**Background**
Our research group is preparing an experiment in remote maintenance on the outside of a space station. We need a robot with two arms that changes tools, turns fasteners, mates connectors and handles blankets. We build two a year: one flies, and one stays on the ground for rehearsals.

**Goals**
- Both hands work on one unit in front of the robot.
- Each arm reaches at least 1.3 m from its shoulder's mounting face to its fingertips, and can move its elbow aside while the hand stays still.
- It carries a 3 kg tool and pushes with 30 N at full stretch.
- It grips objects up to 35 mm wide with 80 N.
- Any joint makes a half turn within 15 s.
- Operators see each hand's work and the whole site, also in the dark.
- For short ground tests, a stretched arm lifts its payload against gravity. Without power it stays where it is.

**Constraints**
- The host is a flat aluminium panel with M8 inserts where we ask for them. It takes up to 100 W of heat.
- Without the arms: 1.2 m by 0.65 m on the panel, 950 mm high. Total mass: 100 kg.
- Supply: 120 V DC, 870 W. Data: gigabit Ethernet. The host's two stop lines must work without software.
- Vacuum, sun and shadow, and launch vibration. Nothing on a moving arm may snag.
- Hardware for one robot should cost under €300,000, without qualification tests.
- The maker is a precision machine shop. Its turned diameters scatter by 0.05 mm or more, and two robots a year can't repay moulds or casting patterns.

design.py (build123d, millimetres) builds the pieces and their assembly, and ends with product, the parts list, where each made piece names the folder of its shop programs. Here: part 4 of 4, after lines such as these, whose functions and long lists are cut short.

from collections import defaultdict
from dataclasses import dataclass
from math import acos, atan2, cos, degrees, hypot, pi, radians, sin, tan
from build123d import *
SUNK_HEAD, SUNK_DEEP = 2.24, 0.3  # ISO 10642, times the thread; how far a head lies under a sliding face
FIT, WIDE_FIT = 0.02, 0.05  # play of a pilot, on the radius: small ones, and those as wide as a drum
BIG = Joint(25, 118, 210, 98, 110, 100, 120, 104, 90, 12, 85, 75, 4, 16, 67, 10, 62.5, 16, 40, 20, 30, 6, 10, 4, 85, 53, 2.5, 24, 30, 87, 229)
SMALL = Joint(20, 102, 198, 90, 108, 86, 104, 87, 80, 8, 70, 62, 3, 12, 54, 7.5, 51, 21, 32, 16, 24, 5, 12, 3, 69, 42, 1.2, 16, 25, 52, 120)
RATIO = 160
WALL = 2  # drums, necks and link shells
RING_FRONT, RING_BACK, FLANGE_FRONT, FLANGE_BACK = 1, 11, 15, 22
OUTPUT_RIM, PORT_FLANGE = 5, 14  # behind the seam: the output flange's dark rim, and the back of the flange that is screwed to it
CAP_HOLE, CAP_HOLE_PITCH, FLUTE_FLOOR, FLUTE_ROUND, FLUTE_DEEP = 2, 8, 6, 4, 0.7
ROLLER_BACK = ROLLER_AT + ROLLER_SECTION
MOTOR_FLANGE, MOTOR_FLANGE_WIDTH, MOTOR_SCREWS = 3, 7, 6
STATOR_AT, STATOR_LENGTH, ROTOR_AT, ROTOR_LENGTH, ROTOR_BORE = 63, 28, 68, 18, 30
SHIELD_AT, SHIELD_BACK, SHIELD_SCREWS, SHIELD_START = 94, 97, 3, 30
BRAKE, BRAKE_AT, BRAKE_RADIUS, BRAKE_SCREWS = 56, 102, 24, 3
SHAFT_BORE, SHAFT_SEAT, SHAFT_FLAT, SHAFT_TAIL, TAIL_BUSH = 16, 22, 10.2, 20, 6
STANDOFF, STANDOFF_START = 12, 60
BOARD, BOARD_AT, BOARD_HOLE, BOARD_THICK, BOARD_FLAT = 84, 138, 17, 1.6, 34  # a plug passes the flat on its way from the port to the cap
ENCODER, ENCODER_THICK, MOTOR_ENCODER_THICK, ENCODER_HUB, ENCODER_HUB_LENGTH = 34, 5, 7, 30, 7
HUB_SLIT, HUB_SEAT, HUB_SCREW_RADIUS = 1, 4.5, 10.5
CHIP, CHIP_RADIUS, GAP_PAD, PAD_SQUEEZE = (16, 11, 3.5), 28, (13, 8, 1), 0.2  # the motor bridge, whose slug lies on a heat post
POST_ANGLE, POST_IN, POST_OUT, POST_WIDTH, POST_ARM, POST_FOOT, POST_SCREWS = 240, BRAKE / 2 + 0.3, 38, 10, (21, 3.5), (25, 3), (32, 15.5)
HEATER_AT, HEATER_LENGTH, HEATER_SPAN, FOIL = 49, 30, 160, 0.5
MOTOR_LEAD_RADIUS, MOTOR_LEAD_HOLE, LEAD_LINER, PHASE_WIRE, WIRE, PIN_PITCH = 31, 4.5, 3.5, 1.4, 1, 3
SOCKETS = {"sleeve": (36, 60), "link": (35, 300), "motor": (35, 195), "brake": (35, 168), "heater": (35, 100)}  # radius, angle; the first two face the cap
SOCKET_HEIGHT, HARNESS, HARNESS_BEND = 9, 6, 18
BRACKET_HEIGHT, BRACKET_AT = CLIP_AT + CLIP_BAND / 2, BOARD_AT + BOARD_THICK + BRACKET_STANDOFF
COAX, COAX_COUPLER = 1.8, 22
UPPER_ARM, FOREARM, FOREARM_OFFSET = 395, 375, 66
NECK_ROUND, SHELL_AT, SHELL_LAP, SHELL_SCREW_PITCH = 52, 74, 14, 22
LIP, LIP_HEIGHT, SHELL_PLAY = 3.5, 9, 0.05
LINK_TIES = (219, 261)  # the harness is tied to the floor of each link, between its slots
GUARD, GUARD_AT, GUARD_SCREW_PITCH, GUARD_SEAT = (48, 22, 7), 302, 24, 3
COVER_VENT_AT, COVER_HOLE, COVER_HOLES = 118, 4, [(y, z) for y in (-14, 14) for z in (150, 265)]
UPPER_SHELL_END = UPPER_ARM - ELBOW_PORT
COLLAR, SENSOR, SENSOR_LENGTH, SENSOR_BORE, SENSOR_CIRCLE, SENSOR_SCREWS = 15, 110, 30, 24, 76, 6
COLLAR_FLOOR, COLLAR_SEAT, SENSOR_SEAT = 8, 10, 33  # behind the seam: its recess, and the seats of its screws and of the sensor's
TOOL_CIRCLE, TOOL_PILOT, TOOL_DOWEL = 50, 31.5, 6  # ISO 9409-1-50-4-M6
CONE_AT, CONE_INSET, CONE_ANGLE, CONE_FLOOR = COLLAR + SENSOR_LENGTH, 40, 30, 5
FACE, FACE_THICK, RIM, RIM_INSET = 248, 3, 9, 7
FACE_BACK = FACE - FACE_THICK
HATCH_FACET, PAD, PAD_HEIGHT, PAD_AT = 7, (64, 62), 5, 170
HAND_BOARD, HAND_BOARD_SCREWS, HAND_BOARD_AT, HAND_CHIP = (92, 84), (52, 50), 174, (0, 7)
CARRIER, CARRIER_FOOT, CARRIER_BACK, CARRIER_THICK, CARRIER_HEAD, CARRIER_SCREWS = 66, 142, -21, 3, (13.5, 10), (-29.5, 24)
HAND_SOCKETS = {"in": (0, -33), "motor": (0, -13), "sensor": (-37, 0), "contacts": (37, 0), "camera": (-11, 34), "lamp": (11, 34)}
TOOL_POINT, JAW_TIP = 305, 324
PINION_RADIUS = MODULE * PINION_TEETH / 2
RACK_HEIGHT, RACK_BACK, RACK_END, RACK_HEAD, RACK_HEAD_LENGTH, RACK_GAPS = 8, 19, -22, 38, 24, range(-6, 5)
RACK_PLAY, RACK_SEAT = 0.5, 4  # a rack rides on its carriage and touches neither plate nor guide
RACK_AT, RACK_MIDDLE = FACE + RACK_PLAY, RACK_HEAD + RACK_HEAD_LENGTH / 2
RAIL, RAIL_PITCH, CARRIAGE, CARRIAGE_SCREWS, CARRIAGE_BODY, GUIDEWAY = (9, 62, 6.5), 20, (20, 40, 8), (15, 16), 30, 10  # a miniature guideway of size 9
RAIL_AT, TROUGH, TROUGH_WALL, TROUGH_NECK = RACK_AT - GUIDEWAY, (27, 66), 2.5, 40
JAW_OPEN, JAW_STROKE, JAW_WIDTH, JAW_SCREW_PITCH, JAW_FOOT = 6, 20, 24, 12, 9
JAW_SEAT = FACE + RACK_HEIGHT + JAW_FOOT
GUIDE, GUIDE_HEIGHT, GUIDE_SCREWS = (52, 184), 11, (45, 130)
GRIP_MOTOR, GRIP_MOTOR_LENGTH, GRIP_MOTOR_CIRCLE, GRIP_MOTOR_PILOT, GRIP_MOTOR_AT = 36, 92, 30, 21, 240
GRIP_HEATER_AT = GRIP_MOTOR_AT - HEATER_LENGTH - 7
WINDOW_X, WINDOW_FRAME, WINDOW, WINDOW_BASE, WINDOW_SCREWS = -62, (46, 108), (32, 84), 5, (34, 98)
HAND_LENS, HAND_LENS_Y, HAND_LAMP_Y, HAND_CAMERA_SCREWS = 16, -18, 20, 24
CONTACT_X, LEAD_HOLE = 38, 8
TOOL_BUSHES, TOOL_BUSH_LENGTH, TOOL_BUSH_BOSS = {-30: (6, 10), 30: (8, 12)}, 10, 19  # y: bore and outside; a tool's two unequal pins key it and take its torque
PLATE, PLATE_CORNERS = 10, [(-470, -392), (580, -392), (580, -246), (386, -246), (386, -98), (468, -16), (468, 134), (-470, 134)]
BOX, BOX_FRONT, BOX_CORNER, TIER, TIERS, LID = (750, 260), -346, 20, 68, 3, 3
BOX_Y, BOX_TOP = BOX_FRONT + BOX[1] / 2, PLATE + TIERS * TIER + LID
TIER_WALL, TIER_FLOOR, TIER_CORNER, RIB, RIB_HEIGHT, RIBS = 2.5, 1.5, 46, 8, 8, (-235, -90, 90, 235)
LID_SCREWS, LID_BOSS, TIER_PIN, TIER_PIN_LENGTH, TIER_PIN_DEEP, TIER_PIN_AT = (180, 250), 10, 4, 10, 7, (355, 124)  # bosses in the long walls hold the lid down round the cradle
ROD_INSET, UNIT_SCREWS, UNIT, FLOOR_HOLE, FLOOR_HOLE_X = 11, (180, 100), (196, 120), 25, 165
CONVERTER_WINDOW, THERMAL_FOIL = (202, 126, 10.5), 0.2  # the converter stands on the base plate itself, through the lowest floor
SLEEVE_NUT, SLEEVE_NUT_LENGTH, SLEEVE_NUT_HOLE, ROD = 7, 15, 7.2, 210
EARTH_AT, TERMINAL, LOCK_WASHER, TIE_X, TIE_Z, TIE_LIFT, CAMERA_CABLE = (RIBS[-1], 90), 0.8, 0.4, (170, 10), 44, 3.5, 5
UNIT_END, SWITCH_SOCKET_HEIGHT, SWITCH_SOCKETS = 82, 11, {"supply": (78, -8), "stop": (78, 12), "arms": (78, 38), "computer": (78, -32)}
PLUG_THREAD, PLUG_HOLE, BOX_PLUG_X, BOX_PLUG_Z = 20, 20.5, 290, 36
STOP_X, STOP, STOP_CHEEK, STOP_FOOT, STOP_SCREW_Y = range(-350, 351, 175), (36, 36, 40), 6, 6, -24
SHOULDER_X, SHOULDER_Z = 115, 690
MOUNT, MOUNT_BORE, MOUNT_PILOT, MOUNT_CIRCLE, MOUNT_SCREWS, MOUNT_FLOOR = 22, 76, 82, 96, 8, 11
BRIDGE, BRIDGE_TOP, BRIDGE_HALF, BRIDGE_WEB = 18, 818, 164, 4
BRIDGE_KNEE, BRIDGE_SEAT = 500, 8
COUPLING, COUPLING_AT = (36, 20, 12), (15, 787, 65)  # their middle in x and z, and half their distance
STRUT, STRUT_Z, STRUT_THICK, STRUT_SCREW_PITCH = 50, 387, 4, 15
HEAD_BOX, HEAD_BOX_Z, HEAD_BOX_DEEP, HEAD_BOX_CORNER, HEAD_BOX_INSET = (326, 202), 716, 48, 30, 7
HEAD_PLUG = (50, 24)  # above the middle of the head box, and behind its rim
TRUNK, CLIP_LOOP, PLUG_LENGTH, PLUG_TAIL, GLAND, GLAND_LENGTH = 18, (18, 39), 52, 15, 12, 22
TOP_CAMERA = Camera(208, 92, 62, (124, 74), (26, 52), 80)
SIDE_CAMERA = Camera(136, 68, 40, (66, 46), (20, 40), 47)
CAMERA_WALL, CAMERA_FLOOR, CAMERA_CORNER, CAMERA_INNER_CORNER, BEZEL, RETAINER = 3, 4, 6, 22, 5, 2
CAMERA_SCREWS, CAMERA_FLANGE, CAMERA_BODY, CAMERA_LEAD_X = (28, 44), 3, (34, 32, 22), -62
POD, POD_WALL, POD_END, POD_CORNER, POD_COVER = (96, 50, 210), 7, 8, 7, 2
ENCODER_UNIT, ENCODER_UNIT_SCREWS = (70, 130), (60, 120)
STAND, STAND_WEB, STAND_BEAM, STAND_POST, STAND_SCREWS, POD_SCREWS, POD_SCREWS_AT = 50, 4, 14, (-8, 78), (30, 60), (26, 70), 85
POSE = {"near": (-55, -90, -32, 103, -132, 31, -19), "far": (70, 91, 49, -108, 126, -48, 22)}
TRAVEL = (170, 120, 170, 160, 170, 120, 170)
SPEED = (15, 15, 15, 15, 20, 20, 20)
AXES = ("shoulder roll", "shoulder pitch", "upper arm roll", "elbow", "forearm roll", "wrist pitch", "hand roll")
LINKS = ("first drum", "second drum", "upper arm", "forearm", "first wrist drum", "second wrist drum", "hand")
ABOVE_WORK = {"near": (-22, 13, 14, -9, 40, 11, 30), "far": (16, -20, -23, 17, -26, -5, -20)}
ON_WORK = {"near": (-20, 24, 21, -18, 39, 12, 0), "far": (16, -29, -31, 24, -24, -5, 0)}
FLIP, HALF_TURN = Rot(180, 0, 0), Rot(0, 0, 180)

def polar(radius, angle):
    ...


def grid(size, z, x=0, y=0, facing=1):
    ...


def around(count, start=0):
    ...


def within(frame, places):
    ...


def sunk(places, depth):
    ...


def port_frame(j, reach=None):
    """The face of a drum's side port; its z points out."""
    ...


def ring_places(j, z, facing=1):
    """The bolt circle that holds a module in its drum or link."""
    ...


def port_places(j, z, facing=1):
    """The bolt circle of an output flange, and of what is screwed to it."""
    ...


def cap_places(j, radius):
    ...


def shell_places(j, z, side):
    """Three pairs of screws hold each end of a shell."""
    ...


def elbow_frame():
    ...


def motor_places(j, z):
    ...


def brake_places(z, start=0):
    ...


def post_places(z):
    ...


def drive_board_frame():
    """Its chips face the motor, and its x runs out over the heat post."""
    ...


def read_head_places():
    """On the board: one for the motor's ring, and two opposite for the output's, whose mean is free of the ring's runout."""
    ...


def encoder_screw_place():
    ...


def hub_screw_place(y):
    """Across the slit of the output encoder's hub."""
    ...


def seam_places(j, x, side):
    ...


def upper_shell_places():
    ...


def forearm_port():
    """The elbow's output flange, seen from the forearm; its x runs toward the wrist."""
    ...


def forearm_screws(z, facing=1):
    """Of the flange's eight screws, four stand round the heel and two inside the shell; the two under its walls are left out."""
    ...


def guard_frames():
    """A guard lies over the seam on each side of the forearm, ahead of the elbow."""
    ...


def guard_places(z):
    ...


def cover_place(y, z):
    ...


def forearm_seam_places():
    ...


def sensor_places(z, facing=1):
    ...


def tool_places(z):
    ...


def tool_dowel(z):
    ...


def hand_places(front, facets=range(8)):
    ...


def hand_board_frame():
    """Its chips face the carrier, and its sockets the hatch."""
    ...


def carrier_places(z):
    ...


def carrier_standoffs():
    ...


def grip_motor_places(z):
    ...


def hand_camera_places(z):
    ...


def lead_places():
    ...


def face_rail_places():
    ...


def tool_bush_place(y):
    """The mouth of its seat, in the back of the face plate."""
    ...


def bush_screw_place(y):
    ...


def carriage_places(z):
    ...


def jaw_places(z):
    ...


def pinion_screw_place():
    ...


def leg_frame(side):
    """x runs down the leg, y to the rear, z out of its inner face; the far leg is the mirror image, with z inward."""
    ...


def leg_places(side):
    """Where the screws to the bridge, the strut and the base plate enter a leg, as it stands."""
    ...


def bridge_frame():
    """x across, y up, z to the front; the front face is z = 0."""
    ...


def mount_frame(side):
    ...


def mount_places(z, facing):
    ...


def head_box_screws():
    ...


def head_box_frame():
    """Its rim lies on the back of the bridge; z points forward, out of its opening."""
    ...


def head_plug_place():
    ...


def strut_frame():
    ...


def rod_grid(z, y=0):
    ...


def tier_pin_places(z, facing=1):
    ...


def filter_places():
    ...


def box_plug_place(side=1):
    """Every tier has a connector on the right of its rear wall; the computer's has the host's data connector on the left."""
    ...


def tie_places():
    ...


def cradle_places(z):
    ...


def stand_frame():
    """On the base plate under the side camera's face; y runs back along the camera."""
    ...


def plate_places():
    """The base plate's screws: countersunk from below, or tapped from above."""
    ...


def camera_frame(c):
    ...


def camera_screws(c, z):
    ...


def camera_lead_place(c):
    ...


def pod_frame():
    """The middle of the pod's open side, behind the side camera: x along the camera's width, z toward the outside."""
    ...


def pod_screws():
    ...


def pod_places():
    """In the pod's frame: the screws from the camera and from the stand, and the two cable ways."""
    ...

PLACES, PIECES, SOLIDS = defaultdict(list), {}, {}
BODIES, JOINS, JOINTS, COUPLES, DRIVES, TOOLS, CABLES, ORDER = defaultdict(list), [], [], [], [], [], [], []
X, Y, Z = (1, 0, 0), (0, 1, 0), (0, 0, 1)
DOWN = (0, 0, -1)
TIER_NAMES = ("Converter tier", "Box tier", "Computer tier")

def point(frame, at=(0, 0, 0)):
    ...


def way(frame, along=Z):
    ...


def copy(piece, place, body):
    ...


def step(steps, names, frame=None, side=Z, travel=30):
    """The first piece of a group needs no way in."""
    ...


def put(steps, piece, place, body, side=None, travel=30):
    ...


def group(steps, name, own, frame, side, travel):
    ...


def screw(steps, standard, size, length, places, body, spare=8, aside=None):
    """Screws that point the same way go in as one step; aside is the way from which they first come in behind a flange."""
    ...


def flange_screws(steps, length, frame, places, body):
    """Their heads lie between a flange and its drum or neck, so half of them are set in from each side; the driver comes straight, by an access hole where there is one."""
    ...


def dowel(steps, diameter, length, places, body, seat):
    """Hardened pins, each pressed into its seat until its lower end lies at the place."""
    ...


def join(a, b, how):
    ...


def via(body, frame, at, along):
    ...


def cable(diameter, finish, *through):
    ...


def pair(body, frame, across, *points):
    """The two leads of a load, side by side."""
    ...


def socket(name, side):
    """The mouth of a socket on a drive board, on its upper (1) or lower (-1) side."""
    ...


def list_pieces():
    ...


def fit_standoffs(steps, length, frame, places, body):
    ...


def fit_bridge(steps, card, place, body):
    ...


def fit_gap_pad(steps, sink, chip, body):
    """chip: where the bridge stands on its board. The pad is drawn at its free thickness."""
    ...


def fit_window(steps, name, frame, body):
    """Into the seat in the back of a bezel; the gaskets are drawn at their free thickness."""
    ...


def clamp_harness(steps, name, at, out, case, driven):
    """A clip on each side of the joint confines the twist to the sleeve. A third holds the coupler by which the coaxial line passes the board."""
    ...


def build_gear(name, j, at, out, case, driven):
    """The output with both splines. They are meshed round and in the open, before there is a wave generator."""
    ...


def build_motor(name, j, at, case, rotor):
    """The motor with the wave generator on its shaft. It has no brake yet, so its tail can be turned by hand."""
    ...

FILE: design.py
def build_module(name, j, at, out, case, driven):
    """One joint module. Its case belongs to the link that houses it, at; its output to the other link, out."""
    n, rotor, board = j.size, f"{name} rotor", []
    steps, flexspline, sleeve = build_gear(name, j, at, out, case, driven)
    motor, housing, drive, wave = build_motor(name, j, at, case, rotor)
    group(steps, f"{name} motor", motor, at, Z, 125)  # the wave generator is turned slowly as it enters the meshed splines
    screw(steps, "ISO4762", 3, 8, within(at, motor_places(j, j.gear_seat + MOTOR_FLANGE)), case)
    join(put(steps, f"Heater {n}", at * Rot(0, 0, SOCKETS["heater"][1]) * Pos(0, 0, HEATER_AT), case, X, j.can + 5), housing, "glue")
    step(steps, [copy(f"Brake body {n}", at, case), copy(f"Brake disc {n}", at, rotor)], at, Z, 60)
    screw(steps, "ISO4762", 3, j.brake_screw_length, within(at, brake_places(j.brake_back)), case)
    put(steps, "Motor encoder ring", at, rotor, Z, 35)
    put(steps, "Set screw M3x6", at * sunk(encoder_screw_place(), (ENCODER - SHAFT_TAIL) / 2 - 6 + FIT)[0], rotor, Z, 10)
    fit_standoffs(steps, j.standoff, at, brake_places(j.brake_back, STANDOFF_START), case)
    post, deck = at * Rot(0, 0, POST_ANGLE), at * drive_board_frame()
    sink, chip = put(steps, "Heat post", post, case, Z, 45), deck * Pos(CHIP_RADIUS, 0, BOARD_THICK)
    screw(steps, "ISO4762", 3, 8, within(post, post_places(SHIELD_BACK + POST_FOOT[1])), case)
    fit_gap_pad(steps, sink, chip, case)
    card = put(board, "Drive board", deck, case)
    fit_bridge(board, card, chip, case)
    for place in read_head_places():
        join(put(board, "Encoder read head", deck * place, case, Z, 10), card, "solder")
    group(steps, f"{name} board", board, at, Z, 35)
    screw(steps, "ISO4762", 3, 6, within(at, brake_places(BOARD_AT + BOARD_THICK, STANDOFF_START)[:1]), case)
    join(put(steps, "Output encoder ring", out, driven, Z, 20), sleeve, "clamp")
    screw(steps, "ISO4762", 3, 10, [out * hub_screw_place(HUB_SEAT)], driven)
    clamp_harness(steps, name, at, out, case, driven)
    mouth, radial = socket("motor", -1)[2], {key: at * Rot(0, 0, angle) * Pos(radius, 0, 0) for key, (radius, angle) in SOCKETS.items()}
    for k, colour in enumerate(("orange", "yellow", "brown"), -1):
        bundled = tuple(Vector(polar(0.6 * PHASE_WIRE, 120 * k)) + Vector(MOTOR_LEAD_RADIUS - SOCKETS["motor"][0], 0))[:2]
        cable(PHASE_WIRE, f"{colour} rubber", *[via(case, radial["motor"], p, Z) for p in ((*bundled, STATOR_AT + STATOR_LENGTH), (*bundled, BRAKE_AT), (0, k * PIN_PITCH, mouth))])
    foil, clear = (r - SOCKETS["heater"][0] for r in (j.can + FOIL, j.can + 2))
    pair(case, radial["heater"], Y, ((foil, 0, HEATER_AT + HEATER_LENGTH), Z), ((clear, 0, STATOR_AT + STATOR_LENGTH), Z), ((clear, 0, BRAKE_AT), Z), ((0, 0, mouth), Z))
    pair(case, radial["brake"], Y, ((BRAKE / 2 - SOCKETS["brake"][0], 0, BRAKE_AT + 9), X), ((0, 0, mouth), Z))
    return steps, {"by": drive, "between": [wave, flexspline], "rotor": rotor}


def arm_frames(side, pose):
    """Each joint's module and output, from the shoulder to the hand. In the straight arm every stop pin stands half a turn from its lug."""
    turn = [HALF_TURN * Rot(0, 0, angle) for angle in pose]
    big, small = port_frame(BIG), port_frame(SMALL).inverse()
    out1 = mount_frame(side)
    out2 = (at1 := out1 * turn[0]) * big
    out3 = (at2 := out2 * turn[1]) * big
    at4 = (at3 := out3 * turn[2]) * HALF_TURN * Pos(0, 0, UPPER_SHELL_END) * FLIP * elbow_frame().inverse()
    at5 = (out4 := at4 * turn[3]) * forearm_port().inverse() * HALF_TURN
    at6 = (out5 := at5 * turn[4]) * small
    at7 = (out6 := at6 * turn[5]) * small
    return [at1, at2, at3, at4, at5, at6, at7], [out1, out2, out3, out4, out5, out6, at7 * turn[6]]


def fit_module(steps, name, j, at, module, body):
    group(steps, f"{name} module", module, at, DOWN, 165)
    flange_screws(steps, 16, at, ring_places(j, FLANGE_BACK), body)


def fit_cap(steps, j, at, body):
    put(steps, f"Cap {j.size}", at, body, Z, 40)
    screw(steps, "ISO7380", 3, 6, within(at, cap_places(j, j.drum / 2 - FLUTE_DEEP)), body)

def build_hand(arm, out, body):
    """The hand is built up on the last output flange; its leads are plugged through the hatch."""
    at, face, drive, window, carrier, board = out * HALF_TURN * FLIP, [], [], [], [], []
    collar = put(ORDER, "Sensor collar", out, body, DOWN, 20)
    screw(ORDER, "ISO4762", 4, 10, within(out, port_places(SMALL, -COLLAR_SEAT, -1)), body)
    dowel(ORDER, TOOL_DOWEL, 10, [at * tool_dowel(COLLAR - 6)], body, collar)
    sensor = put(ORDER, "Force sensor", at, body, Z, 20)
    screw(ORDER, "ISO4762", 5, 25, within(at, sensor_places(SENSOR_SEAT)), body)
    dowel(ORDER, TOOL_DOWEL, 10, [at * tool_dowel(CONE_AT - 5)], body, sensor)
    cone = put(ORDER, "Hand cone", at, body, Z, 20)
    screw(ORDER, "ISO4762", 6, 12, within(at, tool_places(CONE_AT + CONE_FLOOR)), body)
    join(put(ORDER, "Cone bush", at * Pos(0, 0, CONE_AT + CONE_FLOOR), body, Z, 20), cone, "glue")
    plate = put(face, "Face plate", at, body)
    for y, (bore, _) in TOOL_BUSHES.items():
        join(put(face, f"Tool bush {bore}", at * tool_bush_place(y), body, Z, 15), plate, "press")
        put(face, "Bush screw", at * bush_screw_place(y), body, Z, 15)
    jaws = [(f"{arm} jaw {k + 1}", at * Rot(0, 0, 180 * k)) for k in range(2)]
    for jaw, frame in jaws:
        step(face, [copy("Jaw rail", frame, body), copy("Jaw carriage", frame, jaw)], frame, Z, 15)
    screw(face, "ISO4762", 4, 6, within(at, face_rail_places()), body)
    step(drive, [motor := copy("Grip motor", at, body), shaft := copy("Grip motor shaft", at, f"{arm} pinion")])
    join(put(drive, "Grip heater", at * Pos(0, 0, GRIP_HEATER_AT), body, X, 25), motor, "glue")
    put(drive, "Key", at, f"{arm} pinion", X, 10)
    pinion = put(drive, "Pinion", at, f"{arm} pinion", Z, 20)
    put(drive, "Set screw M3x4", at * sunk(pinion_screw_place(), 0.5)[0], f"{arm} pinion", Z, 10)
    group(face, f"{arm} grip drive", drive, at, DOWN, 30)
    screw(face, "ISO10642", 3, 12, within(at, grip_motor_places(FACE - SUNK_DEEP)), body)
    racks = []
    for jaw, frame in jaws:
        racks.append(put(face, "Rack", frame, jaw, Z, 15))
        screw(face, "ISO4762", 3, 6, within(frame, carriage_places(FACE + RACK_HEIGHT - RACK_SEAT)), jaw)
    put(face, "Jaw guide", at, body, Z, 20)
    screw(face, "ISO4762", 3, 8, within(at, grid(GUIDE_SCREWS, FACE_BACK, facing=-1)), body)
    for jaw, frame in jaws:
        put(face, "Jaw", frame, jaw, Z, 20)
        screw(face, "ISO4762", 4, 16, within(frame, jaw_places(JAW_SEAT)), jaw)
    put(face, "Hand camera", at, body, DOWN, 25)
    screw(face, "ISO4762", 3, 8, within(at, hand_camera_places(FACE)), body)
    for piece, place in zip(("Hand lamp", "Tool contacts"), lead_places()):
        join(put(face, "Face bush", at * sunk([place], FACE_THICK)[0] * FLIP, body, Z, 15), plate, "glue")
        join(put(face, piece, at * place, body, Z, 20), plate, "glue")
    sill = at * Pos(WINDOW_X, 0, FACE)
    put(window, "Window frame", sill * Pos(0, 0, WINDOW_BASE), body)
    fit_window(window, "Hand", sill * Pos(0, 0, WINDOW_BASE), body)
    put(window, "Window base", sill, body, DOWN, 10)
    group(face, f"{arm} hand window", window, at, Z, 20)
    screw(face, "ISO4762", 3, 12, within(at, grid(WINDOW_SCREWS, FACE_BACK, WINDOW_X, facing=-1)), body)
    deck = at * hand_board_frame()
    sink, chip = put(carrier, "Board carrier", at, body), deck * Pos(*HAND_CHIP, BOARD_THICK)
    step(carrier, [copy(f"Standoff M3x{STANDOFF}", at * place, body) for place in carrier_standoffs()], deck, DOWN, 15)
    fit_gap_pad(carrier, sink, chip, body)
    fit_bridge(board, put(board, "Hand board", deck, body), chip, body)
    group(carrier, f"{arm} hand board", board, deck, DOWN, 15)
    screw(carrier, "ISO4762", 3, 6, within(deck, grid(HAND_BOARD_SCREWS, 0, facing=-1)), body)
    group(face, f"{arm} board carrier", carrier, at, DOWN, 110)
    screw(face, "ISO10642", 3, 8, within(at, carrier_places(FACE)), body)
    put(ORDER, "Hand shell", at, body, Z, 20)
    screw(ORDER, "ISO7380", 3, 6, within(at, hand_places(False, range(7))), body)
    group(ORDER, f"{arm} hand face", face, at, Z, 120)
    screw(ORDER, "ISO7380", 3, 6, within(at, hand_places(True, range(7))), body)
    put(ORDER, "Hand hatch", at, body, (-1, 0, 0), 20)
    screw(ORDER, "ISO7380", 3, 6, within(at, hand_places(True, [HATCH_FACET]) + hand_places(False, [HATCH_FACET])), body)
    per_degree = pi * PINION_RADIUS / 180
    JOINTS.append({"name": f"{arm} grip", "type": "hinge", "on": body, "moves": f"{arm} pinion", "at": point(at, (0, 0, FACE)), "axis": way(at), "range": [-JAW_OPEN / per_degree, (JAW_STROKE - JAW_OPEN) / per_degree]})
    DRIVES.append({"joint": f"{arm} grip", "by": [motor, shaft], "rated": 2, "peak": 3, "speed": 90, "brake": True})
    for (jaw, frame), rack in zip(jaws, racks):
        JOINTS.append({"name": jaw, "type": "slide", "on": body, "moves": jaw, "at": point(frame, (0, RACK_MIDDLE, RAIL_AT + RAIL[2])), "axis": way(frame, Y), "range": [-JAW_OPEN, JAW_STROKE - JAW_OPEN]})
        COUPLES.append({"follows": jaw, "drive": f"{arm} grip", "ratio": per_degree, "between": [rack, pinion]})
    TOOLS.append({"on": plate, "at": point(at, (0, 0, TOOL_POINT)), "payload_kg": 3})
    wire_hand(at, body)


def link_tie_places(j):
    """On the floor of the shell that lies on the +x side of the link's module; their x runs along the link."""
    return [Pos(j.flats / 2 - WALL, 0, z) * Rot(0, -90, 0) for z in LINK_TIES]


def fit_link_ties(steps, j, at, shell, body):
    for place in within(at, link_tie_places(j)):
        join(put(steps, "Harness tie mount", place, body, Z, 15), shell, "glue")


def build_arm(arm, side):
    pose, sizes = POSE[arm], (BIG,) * 3 + (SMALL,) * 4
    at, out = arm_frames(side, pose)
    links = ["base"] + [f"{arm} {link}" for link in LINKS]
    # The first three modules turn with the link after them, the last four stand in the link before.
    cases, driven = links[1:4] + links[3:7], links[:3] + links[4:]
    modules = []
    for k, j in enumerate(sizes):
        name = f"{arm} {AXES[k]}"
        module, parts = build_module(name, j, at[k], out[k], cases[k], driven[k])
        modules.append((name, j, at[k], module, cases[k]))
        axis = {"type": "hinge", "at": point(at[k]), "axis": way(at[k])}
        JOINTS.append({"name": name, **axis, "on": links[k], "moves": links[k + 1], "range": [-TRAVEL[k] - pose[k], TRAVEL[k] - pose[k]]})
        JOINTS.append({"name": parts["rotor"], **axis, "on": cases[k], "moves": parts["rotor"]})
        COUPLES.append({"follows": parts["rotor"], "drive": name, "ratio": RATIO if k < 3 else -RATIO, "between": parts["between"], "unit": True})
        DRIVES.append({"joint": name, "by": parts["by"], "rated": j.rated, "peak": j.peak, "speed": SPEED[k], "brake": True})

    # Eight screws of class 12.9 clamp each link to its output flange: their friction alone holds 490 N m at a shoulder, and 320 at the elbow, which has six.
    def fit_tee(steps, k):
        """A tee is bolted on while it is empty, so that a driver passes through its drum. The harness is led out at its open end; then its module goes in, is plugged, and gets its cap."""
        j, body = sizes[k], cases[k]
        put(steps, f"Tee housing {j.size}", at[k], body, (-1, 0, 0), 20)
        flange_screws(steps, 14, at[k] * port_frame(j), port_places(j, -PORT_FLANGE, -1), body)
        fit_module(steps, *modules[k])
        fit_cap(steps, j, at[k], body)

    # Upper arm and shoulder are built on the bench, from the elbow inward. A link's neck stands half a turn from its module.
    upper, elbow, forearm, shells, fore = [], [], [], [at[2] * HALF_TURN, at[2]], at[4] * HALF_TURN
    put(elbow, "Elbow housing", at[3], links[3])
    fit_module(elbow, *modules[3])
    neck = put(upper, "Link neck 25", shells[0], links[3])
    fit_module(upper, *modules[2])
    for angle in around(4):
        join(put(upper, "Vent pad", at[2] * Rot(0, 0, angle), links[3], X, 15), neck, "glue")
    fit_link_ties(upper, BIG, at[2], put(upper, "Upper arm shell", shells[0], links[3], (-1, 0, 0), 70), links[3])
    group(upper, f"{arm} elbow unit", elbow, shells[1], (-1, 0, 0), 160)
    screw(upper, "ISO7380", 4, 8, within(shells[0], upper_shell_places()), links[3])
    put(upper, "Upper arm shell", shells[1], links[3], (-1, 0, 0), 70)
    screw(upper, "ISO7380", 4, 8, within(shells[1], upper_shell_places()), links[3])
    screw(upper, "ISO7380", 3, 6, [shell * p for shell in shells for p in seam_places(BIG, -LIP_HEIGHT / 2, -1)], links[3])
    fit_cap(upper, SMALL, at[3], links[3])
    for k in (1, 0):
        fit_tee(upper, k)
    put(upper, "Shoulder mount", out[0], "base", DOWN, 15)
    screw(upper, "ISO4762", 4, 14, within(out[0], port_places(BIG, -PORT_FLANGE, -1)), "base")
    group(ORDER, f"{arm} shoulder and upper arm", upper, out[0], Z, 20)
    screw(ORDER, "ISO4762", 6, 16, within(out[0], mount_places(-MOUNT - BRIDGE_SEAT, -1)), "base")

    put(forearm, "Link neck 20", fore, links[4])
    fit_module(forearm, *modules[4])
    fit_link_ties(forearm, SMALL, at[4], put(forearm, "Forearm shell", fore, links[4], (-1, 0, 0), 70), links[4])
    screw(forearm, "ISO7380", 4, 8, within(fore, shell_places(SMALL, SHELL_AT + SHELL_LAP / 2, 180)), links[4])
    group(ORDER, links[4], forearm, out[3], DOWN, 20)
    screw(ORDER, "ISO4762", 4, 14, within(out[3], forearm_screws(-PORT_FLANGE, -1)[0]), links[4])
    screw(ORDER, "ISO4762", 4, 16, within(out[3], forearm_screws(-PORT_FLANGE - WALL, -1)[1]), links[4])
    cover = put(ORDER, "Forearm cover", fore, links[4], X, 70)
    screw(ORDER, "ISO7380", 4, 8, within(fore, shell_places(SMALL, SHELL_AT + SHELL_LAP / 2, 0)), links[4])
    screw(ORDER, "ISO7380", 3, 6, within(fore, forearm_seam_places()), links[4])
    join(put(ORDER, "Vent filter", fore * cover_place(0, COVER_VENT_AT), links[4], Z, 10), cover, "glue")
    for frame in within(fore, guard_frames()):
        put(ORDER, "Forearm guard", frame, links[4], Z, 10)
        screw(ORDER, "ISO4762", 3, 8, within(frame, guard_places(GUARD_SEAT)), links[4])
    for k in (5, 6):
        fit_tee(ORDER, k)
    build_hand(arm, out[6], links[7])
    wire_arm(side, at, out, cases, driven)


def through_joint(at, out, case, driven):
    """The harness from a joint's output flange to its board: it twists between its two clips, and loops over, at rest, into its socket."""
    x, y, z = socket("sleeve", 1)
    top = BRACKET_AT + BRACKET_HEIGHT
    return [via(driven, out, (0, 0, -OUTPUT_RIM), Z), via(driven, out, (0, 0, ROLLER_BACK), Z), via(case, at, (0, 0, top), Z), via(case, at, (x / 2, y / 2, top + hypot(x, y) / 2), (x, y, 0)),
            via(case, at, (x, y, top), DOWN), via(case, at, (x, y, z), DOWN)]


def into_neck(at, case):
    """From a board's other socket over its flat, and down into the side port of its drum."""
    (x, y, z), gap = socket("link", 1), BOARD_FLAT + HARNESS + 1
    top, low = z + 6, BOARD_AT - 10
    return [via(case, at, (x, y, z), Z), via(case, at, (x, y, top), Z), via(case, at, ((x + gap) / 2, y / 2, top + hypot(gap - x, y) / 2), (gap - x, -y, 0)), via(case, at, (gap, 0, top), DOWN),
            via(case, at, (gap, 0, low), DOWN), via(case, at, (gap + HARNESS_BEND, 0, low - HARNESS_BEND), X)]


def along_link(j, at, case):
    """From the board of a joint that lies in a link through the ties on that link's floor."""
    return [via(case, at, socket("link", 1), Z), *[via(case, at * place, (x, 0, TIE_LIFT + HARNESS / 2), X) for place in link_tie_places(j) for x in (-8, 8)]]


def backward(run):
    return [[body, at, [0 - v for v in along]] for body, at, along in reversed(run)]


def coupling_place(side):
    """Where an arm's harness meets the trunk's lead, in the bridge's upper hollow."""
    return bridge_frame() * Pos(COUPLING_AT[0] + side * COUPLING_AT[2], COUPLING_AT[1], -BRIDGE_WEB) * FLIP


def wire_arm(side, at, out, cases, driven):
    """One harness runs from board to board."""
    joint = [through_joint(*each) for each in zip(at, out, cases, driven)]
    neck = [into_neck(*each) for each in zip(at, cases)]
    plug, coupling, hand, fore = head_box_frame() * head_plug_place(), coupling_place(side), out[6] * HALF_TURN * FLIP, at[4] * HALF_TURN
    end, middle, loft, world = COUPLING[0] / 2, COUPLING[2] / 2, MOUNT + BRIDGE + HEAD_PLUG[1], Location()
    cable(HARNESS, "white rubber", via("base", plug, (0, -side * 4, -PLUG_TAIL), DOWN), via("base", coupling, (end, 0, middle), (-1, 0, 0)))
    feed = [via("base", coupling, (-end, 0, middle), (-1, 0, 0)), via("base", coupling, (-end - 26, 30, middle + 28), Y), via("base", world, (side * SHOULDER_X, loft, SHOULDER_Z + 10), (0, -1, -1)), via("base", out[0], (0, 0, -MOUNT - BRIDGE_SEAT), Z)]
    heel = [via(driven[3], fore, (-35, 0, FOREARM), X), via(driven[3], fore, (0, 0, FOREARM - 35), DOWN)]
    palm = [via(driven[6], hand, (0, 0, CONE_AT + 15), Z), *into_hand_socket(hand, driven[6], "in", (0, -1))]
    for run in (feed + joint[0], neck[0] + joint[1], neck[1] + joint[2], along_link(BIG, at[2], cases[2]) + backward(neck[3]), backward(joint[3]) + heel + backward(along_link(SMALL, at[4], cases[4])),
                backward(joint[4]) + backward(neck[5]), backward(joint[5]) + backward(neck[6]), backward(joint[6]) + palm):
        cable(HARNESS, "white rubber", *run)


def into_hand_socket(hand, body, name, side):
    """A lead comes from that side of the hand's board, and bends over into its socket."""
    (x, y), (a, b), board = HAND_SOCKETS[name], side, hand * hand_board_frame()
    return [via(body, board, (x + a * HARNESS_BEND, y + b * HARNESS_BEND, -SOCKET_HEIGHT - HARNESS_BEND - 3), (-a, -b, 0)), via(body, board, (x, y, -SOCKET_HEIGHT), Z)]


def wire_hand(at, body):
    """Leads from behind the board pass round its edges."""
    edge, beside, left = CARRIER_BACK - CARRIER_THICK - STANDOFF, HAND_BOARD[0] / 2 + 27, (-1, 0, 0)
    motor_z, camera = HAND_BOARD_AT + HAND_SOCKETS["motor"][1], (WINDOW_X - 8, HAND_LENS_Y + 7, FACE_BACK - 24)
    motor = [((0, 2 - GRIP_MOTOR / 2, motor_z), (0, -1, 0)), ((edge, 15 - beside, motor_z), left)]
    runs = {"motor": (4, (-1, 0), motor), "sensor": (2.5, (0, -1), [((0, 1.5 - SENSOR_BORE / 2, COLLAR + 15), Z), *[((0, 4 - SENSOR_BORE / 2, CONE_AT + z), Z) for z in (-4, 15)]]),
            "contacts": (4, (1, 0), [((CONTACT_X, 0, FACE), DOWN), ((CONTACT_X, 0, FACE_BACK - 12), DOWN), ((edge, beside, HAND_BOARD_AT), left)])}
    for name, (diameter, side, run) in runs.items():
        cable(diameter, "orange rubber" if name == "motor" else "white rubber", *[via(body, at, *each) for each in run], *into_hand_socket(at, body, name, side))
    mouth = lambda name: (point(hand_board_frame(), (*HAND_SOCKETS[name], -SOCKET_HEIGHT)), X)
    cable(3, "white rubber", via(body, at, camera, DOWN), via(body, at, *mouth("camera")))
    video = [((WINDOW_X - 8, HAND_LENS_Y - 7, FACE_BACK - 24), DOWN), ((WINDOW_X - 16, -12, motor_z), DOWN), mouth("in")]
    cable(COAX, "brown rubber", *[via(body, at, *each) for each in video])
    pair(body, at, Y, ((WINDOW_X, HAND_LAMP_Y, FACE), DOWN), ((WINDOW_X, HAND_LAMP_Y, FACE_BACK - 10), DOWN), mouth("lamp"))
    pair(body, at, Z, ((*polar(GRIP_MOTOR / 2 + FOIL, -HEATER_SPAN / 2), GRIP_HEATER_AT + 3), (0, -1, 0)), ((edge, 15 - beside, motor_z + 6), left), ((edge - 30, -HARNESS_BEND, motor_z + 5), Y), mouth("motor"))


def wire_base():
    def run(frame, *points):
        return [via("base", frame, at, along) for at, along in points]

    low, middle, high = map(tier_frame, range(TIERS))
    world, back, lead, left = Location(), (0, -1, 0), RIB_HEIGHT + 22, (-1, 0, 0)
    mouth = {name: (x, y, RIB_HEIGHT + STANDOFF + BOARD_THICK + SWITCH_SOCKET_HEIGHT) for name, (x, y) in SWITCH_SOCKETS.items()}
    inlet = [((BOX_PLUG_X, BOX[1] / 2 - PLUG_TAIL, BOX_PLUG_Z), back), ((BOX_PLUG_X - 70, 40, BOX_PLUG_Z), left)]
    for tier in (low, high):
        cable(8, "white rubber", *run(tier, *inlet, ((UNIT_END, 40, lead), left)))
    cable(6, "blue rubber", *run(high, ((-BOX_PLUG_X, BOX[1] / 2 - PLUG_TAIL, BOX_PLUG_Z), back), ((70 - BOX_PLUG_X, 40, BOX_PLUG_Z), X), ((-UNIT_END, 40, lead), X)))
    over = lambda name, x: ((x, SWITCH_SOCKETS[name][1], 60), left)
    cable(9, "white rubber", *run(middle, *inlet, over("arms", 106), (mouth["arms"], DOWN)))
    cable(7, "red rubber", *run(low, ((UNIT_END, 0, lead), X), ((FLOOR_HOLE_X - 35, 0, lead), X)), *run(middle, ((FLOOR_HOLE_X, 0, 0), Z), over("supply", 105), (mouth["supply"], DOWN)))
    cable(4, "blue rubber", *run(middle * Pos(0, 5, 0), ((BOX_PLUG_X - 7, BOX[1] / 2 - PLUG_TAIL - 5, BOX_PLUG_Z), back), ((FLOOR_HOLE_X + 30, 0, BOX_PLUG_Z), left)),
          *run(high * Pos(0, 5, 0), ((FLOOR_HOLE_X, 0, 2), Z), ((FLOOR_HOLE_X - 28, 0, lead), left), ((UNIT_END, 0, lead), left)))
    cable(3, "yellow rubber", *run(low * Pos(0, 6, 0), ((BOX_PLUG_X + 7, BOX[1] / 2 - PLUG_TAIL - 6, BOX_PLUG_Z), back), ((FLOOR_HOLE_X + 35, 0, BOX_PLUG_Z), left)),
          *run(middle, ((FLOOR_HOLE_X, 6, 0), Z), over("stop", 105), (mouth["stop"], DOWN)))
    cable(2.5, "#6fb12c rubber", *run(low, ((BOX_PLUG_X, BOX[1] / 2 - PLUG_TAIL, BOX_PLUG_Z - 7), back), ((EARTH_AT[0] + 12, EARTH_AT[1], RIB_HEIGHT + 1.8), left)))
    cable(5, "white rubber", *run(middle, (mouth["computer"], Z), ((96, SWITCH_SOCKETS["computer"][1], 52), X), ((FLOOR_HOLE_X - 25, -18, 48), (3, 1, 0))), *run(high, ((FLOOR_HOLE_X, -4, 2), Z), ((FLOOR_HOLE_X - 28, -4, lead), left), ((UNIT_END, -4, lead), left)))

    leg = leg_frame(1)
    clips = [via("base", place, (x, *CLIP_LOOP), X) for place in leg_places(1)["clip"] for x in (-6, 6)]
    cable(TRUNK, "#b8b4a8 rubber", *run(head_box_frame() * head_plug_place(), ((0, 0, PLUG_LENGTH), Z)), *run(leg, ((110, 52, 80), X)), *clips,
          *run(leg, ((560, 128, 0), (1, 0.1, -0.7))), *run(middle * box_plug_place(), ((0, 0, PLUG_LENGTH + 70), DOWN), ((0, 0, PLUG_LENGTH), DOWN)))

    plug, pod, top = high * box_plug_place(), pod_frame(), camera_frame(TOP_CAMERA)
    floor = CAMERA_FLOOR - TOP_CAMERA.depth
    ties = [via("base", high * place, (x, 0, TIE_LIFT + CAMERA_CABLE / 2), left) for place in tie_places() for x in (8, -8)]
    cable(CAMERA_CABLE, "white rubber", *run(plug, ((-4, 0, PLUG_LENGTH), Z), ((-26, 0, PLUG_LENGTH + 22), left), ((-52, -4, PLUG_LENGTH - 10), (-1, 0, -3))), *ties,
          *run(high, ((CAMERA_LEAD_X + 20, BOX[1] / 2 + 8, TIER + 6), (-1, -0.3, 1.2))), *run(top, ((CAMERA_LEAD_X, 0, -TOP_CAMERA.depth - GLAND_LENGTH), Z), ((CAMERA_LEAD_X, 0, floor + 2), Z),
                                                                                              ((CAMERA_LEAD_X + 17, 0, floor + 19), X), ((-CAMERA_BODY[0] / 2, 0, floor + 19), X)))
    end, axis = ENCODER_UNIT[1] / 2 - 11, -POD[1] / 2
    cable(CAMERA_CABLE, "white rubber", *run(plug, ((4, 0, PLUG_LENGTH), Z), ((32, -3, PLUG_LENGTH + 28), X)), *run(world, ((480, -15, 285), (1, 0, 0.5))),
          *run(pod, ((0, -POD[2] / 2 - GLAND_LENGTH, axis), Y), ((0, -end, axis), Y)))
    cable(CAMERA_CABLE, "white rubber", *run(pod, ((0, end, axis), Y), ((0, POD[2] / 2 + CAMERA_FLOOR, axis), Y)))
    for c, body in ((TOP_CAMERA, CAMERA_BODY[0]), (SIDE_CAMERA, CAMERA_BODY[1])):
        for side in (-1, 1):
            pair("base", camera_frame(c), Y, ((side * body / 2, 10, CAMERA_FLOOR + 12 - c.depth), (side, 0, 0)), ((side * c.lamp_x, 10, RETAINER - 6), Z))


def fit_connector(steps, name, place, wall):
    put(steps, name, place, "base", Z, 25)
    put(steps, "Jam nut", place * Pos(0, 0, -wall) * FLIP, "base", Z, 20)


def fit_camera(steps, name, c):
    frame, bezel = camera_frame(c), []
    front = frame * Pos(0, 0, RETAINER)
    put(steps, f"{name} camera housing", frame, "base", Z, 30)
    put(steps, "Camera module", frame * Pos(0, 0, CAMERA_FLOOR - c.depth) * Rot(0, 0, 90 * (c is SIDE_CAMERA)), "base", Z, 70)
    screw(steps, "ISO4762", 4, 14, within(frame, camera_screws(c, CAMERA_FLOOR + CAMERA_FLANGE - c.depth)), "base")
    plate = put(bezel, f"{name} camera bezel", front, "base")
    for x in (-c.lamp_x, c.lamp_x):
        join(put(bezel, f"{name} camera lamp", front * Pos(x, 0, 0), "base", DOWN, 15), plate, "glue")
    fit_window(bezel, f"{name} camera", front, "base")
    put(bezel, f"{name} camera retainer", frame, "base", DOWN, 10)
    screw(bezel, "ISO4762", 3, 6, within(frame, grid(c.window_screws, 0, facing=-1)), "base")
    group(steps, f"{name} camera front", bezel, frame, Z, 20)
    screw(steps, "ISO7380", 4, 14, within(front, grid(c.screws, BEZEL)), "base")


def tier_frame(k):
    return Pos(0, BOX_Y, PLATE + k * TIER)


def build_base():
    base, world, places, bridge, lid, side_unit = "base", Location(), plate_places(), bridge_frame(), [], []
    put(ORDER, "Base plate", world, base)
    portal = []
    beam = put(portal, "Bridge", bridge, base)
    for side, name in ((1, "Near leg"), (-1, "Far leg")):
        join(put(portal, "Harness coupling", coupling_place(side), base, Z, 20), beam, "glue")
        put(portal, name, leg_frame(side), base, (0, 0, side), 30)
        screw(portal, "ISO4762", 6, 16, leg_places(side)["bridge"], base)
    put(portal, "Strut", strut_frame(), base, Z, 20)
    screw(portal, "ISO7380", 5, 12, sunk(leg_places(1)["strut"] + leg_places(-1)["strut"], -STRUT_THICK), base)
    for place in leg_places(1)["clip"]:
        put(portal, "Cable clip", place, base, Z, 30)
        screw(portal, "ISO4762", 4, 6, sunk([place], -2), base)
    group(ORDER, "portal", portal, world, Z, 30)

    pod = pod_frame()
    case = put(side_unit, "Pod", pod, base)
    join(put(side_unit, "Pod bush", pod * sunk(pod_places()["lead"], POD_END)[0] * FLIP, base, Z, 12), case, "glue")
    put(side_unit, "Video encoder", pod * Pos(0, 0, CAMERA_WALL - POD[1]), base, Z, POD[1])
    screw(side_unit, "ISO4762", 3, 5, within(pod, grid(ENCODER_UNIT_SCREWS, CAMERA_WALL + 2 - POD[1])), base)
    put(side_unit, "Gland", pod * pod_places()["gland"][0], base, Z, 15)
    step(side_unit, [copy("Stand", stand_frame(), base)], pod, (-1, 0, 0), 30)
    screw(side_unit, "ISO4762", 4, 20, within(pod, sunk(pod_places()["stand"], -STAND_BEAM)), base)
    fit_camera(side_unit, "Side", SIDE_CAMERA)
    cover = put(side_unit, "Pod cover", pod, base, Z, 15)
    screw(side_unit, "ISO4762", 3, 6, [pod * Pos(x, y, POD_COVER) for x, y in pod_screws()], base)
    join(put(side_unit, "Vent filter", pod * Pos(0, 0, POD_COVER), base, Z, 10), cover, "glue")
    group(ORDER, "side camera", side_unit, world, Z, 30)
    screw(ORDER, "ISO10642", 6, 20, places["sunk"], base)

    step(ORDER, [copy("Tie rod", p * Pos(0, 0, ROD + 1 - PLATE), base) for p in places["rods"]], world, Z, 20)
    put(ORDER, "Thermal foil", tier_frame(0), base, Z, 10)
    put(ORDER, "Converter", tier_frame(0) * Pos(0, 0, THERMAL_FOIL), base, Z, 10)
    screw(ORDER, "ISO4762", 4, 12, sunk(places["converter"], -THERMAL_FOIL - 3), base)
    for k, plug in enumerate(("Inlet connector", "Connector", "Camera connector")):
        frame, steps = tier_frame(k), []
        tier = put(steps, TIER_NAMES[k], frame, base)
        fit_connector(steps, plug, frame * box_plug_place(), TIER_WALL)
        if k == 0:
            put(steps, "Earth terminal", frame * Pos(*EARTH_AT, RIB_HEIGHT), base, Z, TIER)
            put(steps, "Lock washer", frame * Pos(*EARTH_AT, RIB_HEIGHT + TERMINAL), base, Z, TIER)
            screw(steps, "ISO4762", 3, 6, [frame * Pos(*EARTH_AT, RIB_HEIGHT + TERMINAL + LOCK_WASHER)], base)
        else:
            unit, lift, thick, length = ("Switch board", STANDOFF, BOARD_THICK, 6) if k == 1 else ("Computer", 0, 3, 8)
            if lift:
                fit_standoffs(steps, lift, frame, grid(UNIT_SCREWS, RIB_HEIGHT), base)
            put(steps, unit, frame * Pos(0, 0, RIB_HEIGHT + lift), base, Z, TIER)
            screw(steps, "ISO4762", 3, length, within(frame, grid(UNIT_SCREWS, RIB_HEIGHT + lift + thick)), base)
            join(put(steps, "Box bush", frame * Pos(FLOOR_HOLE_X, 0, TIER_FLOOR), base, Z, TIER), tier, "glue")
            dowel(steps, TIER_PIN, TIER_PIN_LENGTH, within(frame, tier_pin_places(TIER_PIN_LENGTH / 2, -1)), base, tier)
        if k == TIERS - 1:
            fit_connector(steps, "Data connector", frame * box_plug_place(-1), TIER_WALL)
        for piece, where in (("Vent filter", filter_places()), ("Tie mount", tie_places() if k == TIERS - 1 else [])):
            for place in where:
                join(put(steps, piece, frame * place, base, Z, 10), tier, "glue")
        group(ORDER, f"tier {k + 1}", steps, world, Z, (TIERS - k) * TIER + 15)
    put(lid, "Box lid", tier_frame(TIERS), base)
    put(lid, "Cradle", world, base, Z, 15)
    screw(lid, "ISO4762", 5, 10, cradle_places(BOX_TOP - LID), base)
    fit_camera(lid, "Top", TOP_CAMERA)
    put(lid, "Gland", camera_frame(TOP_CAMERA) * camera_lead_place(TOP_CAMERA), base, Z, 12)
    group(ORDER, "lid", lid, world, Z, 20)
    step(ORDER, [copy("Sleeve nut", p, base) for p in rod_grid(BOX_TOP, BOX_Y)], world, Z, 20)
    screw(ORDER, "ISO10642", 3, 8, grid(LID_SCREWS, BOX_TOP, 0, BOX_Y), base)
    step(ORDER, [copy("Box stop", Pos(x, BOX_FRONT, PLATE), base) for x in STOP_X], world, (0, -1, 0), 40)
    screw(ORDER, "ISO4762", 6, 16, sunk(places["stops"], -STOP_FOOT), base)
    wire_base()


def close_head():
    """The head box goes on last, over the harnesses of both arms."""
    head, frame = [], head_box_frame()
    put(head, "Head box", frame, "base")
    fit_connector(head, "Connector", frame * head_plug_place(), TIER_WALL)
    group(ORDER, "head", head, frame, DOWN, 30)
    screw(ORDER, "ISO4762", 4, 55, within(frame, grid(head_box_screws(), -HEAD_BOX_DEEP, facing=-1)), "base")

def move(seconds, turns=None, grip=0, **single):
    arms = {f"{arm} {axis}": angle for arm, angles in (turns or dict.fromkeys(POSE, (0,) * 7)).items() for axis, angle in zip(AXES, angles)}
    return {"move": {**arms, "near grip": grip, "far grip": grip, **{name.replace("_", " "): angle for name, angle in single.items()}}, "seconds": seconds}


def copies(piece):
    return [place * SOLIDS[piece] for place in PLACES[piece]]


if __name__ == "__main__":
    list_pieces()
    build_base()
    build_arm("near", 1)
    build_arm("far", -1)
    close_head()
    assembly = Compound(children=[
        *copies("Base plate"),  # Base plate
        *copies("Tee housing 25"),  # Tee housing 25
        *copies("Link neck 25"),  # Link neck 25
        *copies("Cap 25"),  # Cap 25
        *copies("Seam ring 25"),  # Seam ring 25
        *copies("Gear housing 25"),  # Gear housing 25
        *copies("Motor housing 25"),  # Motor housing 25
        *copies("Output flange 25"),  # Output flange 25
        *copies("Bearing clamp 25"),  # Bearing clamp 25
        *copies("End shield 25"),  # End shield 25
        *copies("Cable sleeve 25"),  # Cable sleeve 25
        *copies("Output bearing outer ring 25"),  # Output bearing outer ring 25
        *copies("Output bearing inner ring 25"),  # Output bearing inner ring 25
        *copies("Circular spline 25"),  # Circular spline 25
        *copies("Flexspline 25"),  # Flexspline 25
        *copies("Wave generator 25"),  # Wave generator 25
        *copies("Stator 25"),  # Stator 25
        *copies("Rotor 25"),  # Rotor 25
        *copies("Brake body 25"),  # Brake body 25
        *copies("Brake disc 25"),  # Brake disc 25
        *copies("Heater 25"),  # Heater 25
        *copies("Standoff M3x12"),  # Standoff M3x12
        *copies("Tee housing 20"),  # Tee housing 20
        *copies("Link neck 20"),  # Link neck 20
        *copies("Cap 20"),  # Cap 20
        *copies("Seam ring 20"),  # Seam ring 20
        *copies("Gear housing 20"),  # Gear housing 20
        *copies("Motor housing 20"),  # Motor housing 20
        *copies("Output flange 20"),  # Output flange 20
        *copies("Bearing clamp 20"),  # Bearing clamp 20
        *copies("End shield 20"),  # End shield 20
        *copies("Cable sleeve 20"),  # Cable sleeve 20
        *copies("Output bearing outer ring 20"),  # Output bearing outer ring 20
        *copies("Output bearing inner ring 20"),  # Output bearing inner ring 20
        *copies("Circular spline 20"),  # Circular spline 20
        *copies("Flexspline 20"),  # Flexspline 20
        *copies("Wave generator 20"),  # Wave generator 20
        *copies("Stator 20"),  # Stator 20
        *copies("Rotor 20"),  # Rotor 20
        *copies("Brake body 20"),  # Brake body 20
        *copies("Brake disc 20"),  # Brake disc 20
        *copies("Heater 20"),  # Heater 20
        *copies("Standoff M3x20"),  # Standoff M3x20
        *copies("Rotor shaft"),  # Rotor shaft
        *copies("Bearing keeper"),  # Bearing keeper
        *copies("Harness bracket"),  # Harness bracket
        *copies("Harness clip"),  # Harness clip
        *copies("Nut M3"),  # Nut M3
        *copies("Coax coupler"),  # Coax coupler
        *copies("Drive board"),  # Drive board
        *copies("Heat post"),  # Heat post
        *copies("Motor bridge"),  # Motor bridge
        *copies("Gap pad"),  # Gap pad
        *copies("Circlip"),  # Circlip
        *copies("Rotor bearing inner ring"),  # Rotor bearing inner ring
        *copies("Rotor bearing outer ring"),  # Rotor bearing outer ring
        *copies("Wave spring"),  # Wave spring
        *copies("Tail bush"),  # Tail bush
        *copies("Motor encoder ring"),  # Motor encoder ring
        *copies("Output encoder ring"),  # Output encoder ring
        *copies("Encoder read head"),  # Encoder read head
        *copies("Grip heater"),  # Grip heater
        *copies("Sleeve bush"),  # Sleeve bush
        *copies("Lead bush"),  # Lead bush
        *copies("Cone bush"),  # Cone bush
        *copies("Face bush"),  # Face bush
        *copies("Box bush"),  # Box bush
        *copies("Pod bush"),  # Pod bush
        *copies("Elbow housing"),  # Elbow housing
        *copies("Vent pad"),  # Vent pad
        *copies("Upper arm shell"),  # Upper arm shell
        *copies("Forearm shell"),  # Forearm shell
        *copies("Forearm cover"),  # Forearm cover
        *copies("Forearm guard"),  # Forearm guard
        *copies("Sensor collar"),  # Sensor collar
        *copies("Hand cone"),  # Hand cone
        *copies("Hand shell"),  # Hand shell
        *copies("Hand hatch"),  # Hand hatch
        *copies("Hand board"),  # Hand board
        *copies("Board carrier"),  # Board carrier
        *copies("Face plate"),  # Face plate
        *copies("Jaw guide"),  # Jaw guide
        *copies("Rack"),  # Rack
        *copies("Jaw"),  # Jaw
        *copies("Pinion"),  # Pinion
        *copies("Window frame"),  # Window frame
        *copies("Window base"),  # Window base
        *copies("Jaw rail"),  # Jaw rail
        *copies("Jaw carriage"),  # Jaw carriage
        *copies("Key"),  # Key
        *copies("Tool bush 6"),  # Tool bush 6
        *copies("Tool bush 8"),  # Tool bush 8
        *copies("Bush screw"),  # Bush screw
        *copies("Force sensor"),  # Force sensor
        *copies("Grip motor"),  # Grip motor
        *copies("Grip motor shaft"),  # Grip motor shaft
        *copies("Set screw M3x4"),  # Set screw M3x4
        *copies("Set screw M3x6"),  # Set screw M3x6
        *copies("Hand camera"),  # Hand camera
        *copies("Hand lamp"),  # Hand lamp
        *copies("Tool contacts"),  # Tool contacts
        *copies("Converter tier"),  # Converter tier
        *copies("Box tier"),  # Box tier
        *copies("Computer tier"),  # Computer tier
        *copies("Box lid"),  # Box lid
        *copies("Box stop"),  # Box stop
        *copies("Near leg"),  # Near leg
        *copies("Far leg"),  # Far leg
        *copies("Bridge"),  # Bridge
        *copies("Shoulder mount"),  # Shoulder mount
        *copies("Head box"),  # Head box
        *copies("Strut"),  # Strut
        *copies("Switch board"),  # Switch board
        *copies("Cradle"),  # Cradle
        *copies("Pod"),  # Pod
        *copies("Pod cover"),  # Pod cover
        *copies("Stand"),  # Stand
        *copies("Top camera housing"),  # Top camera housing
        *copies("Top camera bezel"),  # Top camera bezel
        *copies("Top camera retainer"),  # Top camera retainer
        *copies("Top camera lamp"),  # Top camera lamp
        *copies("Side camera housing"),  # Side camera housing
        *copies("Side camera bezel"),  # Side camera bezel
        *copies("Side camera retainer"),  # Side camera retainer
        *copies("Side camera lamp"),  # Side camera lamp
        *copies("Hand window"),  # Hand window
        *copies("Hand gasket"),  # Hand gasket
        *copies("Top camera window"),  # Top camera window
        *copies("Top camera gasket"),  # Top camera gasket
        *copies("Side camera window"),  # Side camera window
        *copies("Side camera gasket"),  # Side camera gasket
        *copies("Camera module"),  # Camera module
        *copies("Video encoder"),  # Video encoder
        *copies("Converter"),  # Converter
        *copies("Thermal foil"),  # Thermal foil
        *copies("Computer"),  # Computer
        *copies("Inlet connector"),  # Inlet connector
        *copies("Connector"),  # Connector
        *copies("Camera connector"),  # Camera connector
        *copies("Data connector"),  # Data connector
        *copies("Harness coupling"),  # Harness coupling
        *copies("Jam nut"),  # Jam nut
        *copies("Gland"),  # Gland
        *copies("Vent filter"),  # Vent filter
        *copies("Tie rod"),  # Tie rod
        *copies("Sleeve nut"),  # Sleeve nut
        *copies("Earth terminal"),  # Earth terminal
        *copies("Lock washer"),  # Lock washer
        *copies("Tie mount"),  # Tie mount
        *copies("Harness tie mount"),  # Harness tie mount
        *copies("Cable clip"),  # Cable clip
        *copies("Cap screw M6x16"),  # Cap screw M6x16
        *copies("Button screw M5x12"),  # Button screw M5x12
        *copies("Cap screw M4x6"),  # Cap screw M4x6
        *copies("Cap screw M3x5"),  # Cap screw M3x5
        *copies("Cap screw M4x20"),  # Cap screw M4x20
        *copies("Cap screw M4x14"),  # Cap screw M4x14
        *copies("Cap screw M3x6"),  # Cap screw M3x6
        *copies("Button screw M4x14"),  # Button screw M4x14
        *copies("Countersunk screw M6x20"),  # Countersunk screw M6x20
        *copies("Cap screw M4x12"),  # Cap screw M4x12
        *copies("Dowel 4x10"),  # Dowel 4x10
        *copies("Cap screw M3x8"),  # Cap screw M3x8
        *copies("Cap screw M5x10"),  # Cap screw M5x10
        *copies("Countersunk screw M3x8"),  # Countersunk screw M3x8
        *copies("Dowel 5x14"),  # Dowel 5x14
        *copies("Dowel 4x14"),  # Dowel 4x14
        *copies("Dowel 4x8"),  # Dowel 4x8
        *copies("Cap screw M6x10"),  # Cap screw M6x10
        *copies("Cap screw M4x16"),  # Cap screw M4x16
        *copies("Cap screw M3x30"),  # Cap screw M3x30
        *copies("Cap screw M3x10"),  # Cap screw M3x10
        *copies("Dowel 3x8"),  # Dowel 3x8
        *copies("Cap screw M5x12"),  # Cap screw M5x12
        *copies("Cap screw M3x12"),  # Cap screw M3x12
        *copies("Cap screw M3x25"),  # Cap screw M3x25
        *copies("Button screw M4x8"),  # Button screw M4x8
        *copies("Button screw M3x6"),  # Button screw M3x6
        *copies("Cap screw M4x10"),  # Cap screw M4x10
        *copies("Dowel 6x10"),  # Dowel 6x10
        *copies("Cap screw M5x25"),  # Cap screw M5x25
        *copies("Cap screw M6x12"),  # Cap screw M6x12
        *copies("Countersunk screw M3x12"),  # Countersunk screw M3x12
        *copies("Cap screw M4x55"),  # Cap screw M4x55
    ])
    product = {
        "name": "Dual-arm space station robot",
        "yearly": 2,
        "pieces": PIECES,
        "bodies": dict(BODIES),
        "joins": JOINS,  # glue is a low-outgassing epoxy, and on round seats a retaining compound; every screw and nut is also set with a thread locker
        "joints": JOINTS,  # each axis has its whole range; the controller keeps the arms off each other, the frame and the box
        "couples": COUPLES,  # gears, racks and pinions run in vacuum grease
        # The drives are rated for weightlessness. On the ground a stretched arm with its payload asks about 185 N m of a shoulder and 90 of an elbow:
        # under peak, with room for speeding up, but over rated, so the arms are offloaded for long tests. The brakes hold that load without power.
        "drives": DRIVES,
        "tools": TOOLS,
        # Supply: 120 V 7.3 A from the host, by the lowest connector, to the fused converter, which gives 36 V 22 A to the switch board. Only the lowest tier holds 120 V.
        #   At full load the converter loses 84 W, which go through its whole base and a graphite foil into the base plate.
        #   The same connector brings both stop loops, and the earth wire to its own terminal; joint faces are masked from paint, and an earth wire in each harness bonds every joint across its bearing.
        # Rails: each arm has a motor rail of two wires and a logic rail of one, 36 V, every wire on its own electronic fuse of 4 A; the computer has one of 2 A. A fault in one arm leaves the rest running.
        #   An arm's 8 A carry its seven motors at rated torque and speed with their brakes (7.5 A); the controller shares out the peaks. The logic rail feeds boards and heaters (3.3 A).
        # Stop: loop A holds a switch in each motor rail shut. Loop B holds a latch, which opens the motor rails' fuses and drops the RUN wire; a gate on every board then opens its bridge,
        #   so the brake falls in even if its motor is being driven. The computer reads both channels back, and only its restart sets the latch again. Outside a station there is no button to press.
        # Trunk: middle connector, up the near leg, head box. There it parts at a coupling into each arm's harness, which runs from board to board through the sleeves.
        #   A harness is ten PTFE wires (motor rail, logic rail, returns, earth, RUN, the arm's own CAN pair) and the hand camera's coaxial line, which passes each board by an in-line coupler in a clip.
        #   Each length is threaded through its module, clamped at both ends of the sleeve and tested on the bench; it twists only between those clips, and the joint's stop pin keeps it from being wound up.
        # Each joint: its drive board feeds the motor (three phases, 5 A peak), the brake (5 W) and the heater (12 W), makes its own 12 V and 3.3 V, and carries the read heads of both encoders.
        # Each hand: its board feeds the grip motor (1.5 A) with its brake, encoder and heater, the force sensor and the camera (12 V), and the lamp. The harness's coaxial line runs on past the board to the camera.
        #   The tool contacts are dead until a tool is sensed; they take 2 A from the motor rail, and have a data line of their own.
        # Computer: its rail and both CAN buses from the switch board, video from the trunk's connector. Its own connector, the highest, serves both camera units, and each camera switches its two lamps.
        # Host: gigabit Ethernet from the data connector, on the left of the highest tier, to the computer. It carries tasks, telemetry, video and the restart after a stop; its transformers isolate it.
        "cables": CABLES,
        "order": ORDER,
        "show": [move(1.6, ABOVE_WORK, 80), move(0.7, ON_WORK, 80), move(0.5, ON_WORK, -20), move(1.3, ON_WORK, -20, near_hand_roll=180), move(0.6, ABOVE_WORK, 80, near_hand_roll=180), move(1.5)],
        "stands": False,
        "mounted": ["Base plate-1"],
        "spec": {
            "grams": 75000,
            "volts": 120,
            "watts": 870,
            "hot": {f"{name}-{k + 1}": 5 for name in ("Heater 25", "Heater 20", "Grip heater") for k in range(len(PLACES[name]))},  # they only keep the grease warm in the Earth's shadow
            "work": [{"drive": f"{arm} grip", "by": "motor", "out": f"{arm} jaw 1", "travel": JAW_STROKE, "newtons": 80, "rated": 2000} for arm in POSE],
            "loads": [{"on": f"Jaw-{k}", "newtons": 30} for k in (1, 3)],
        },
    }
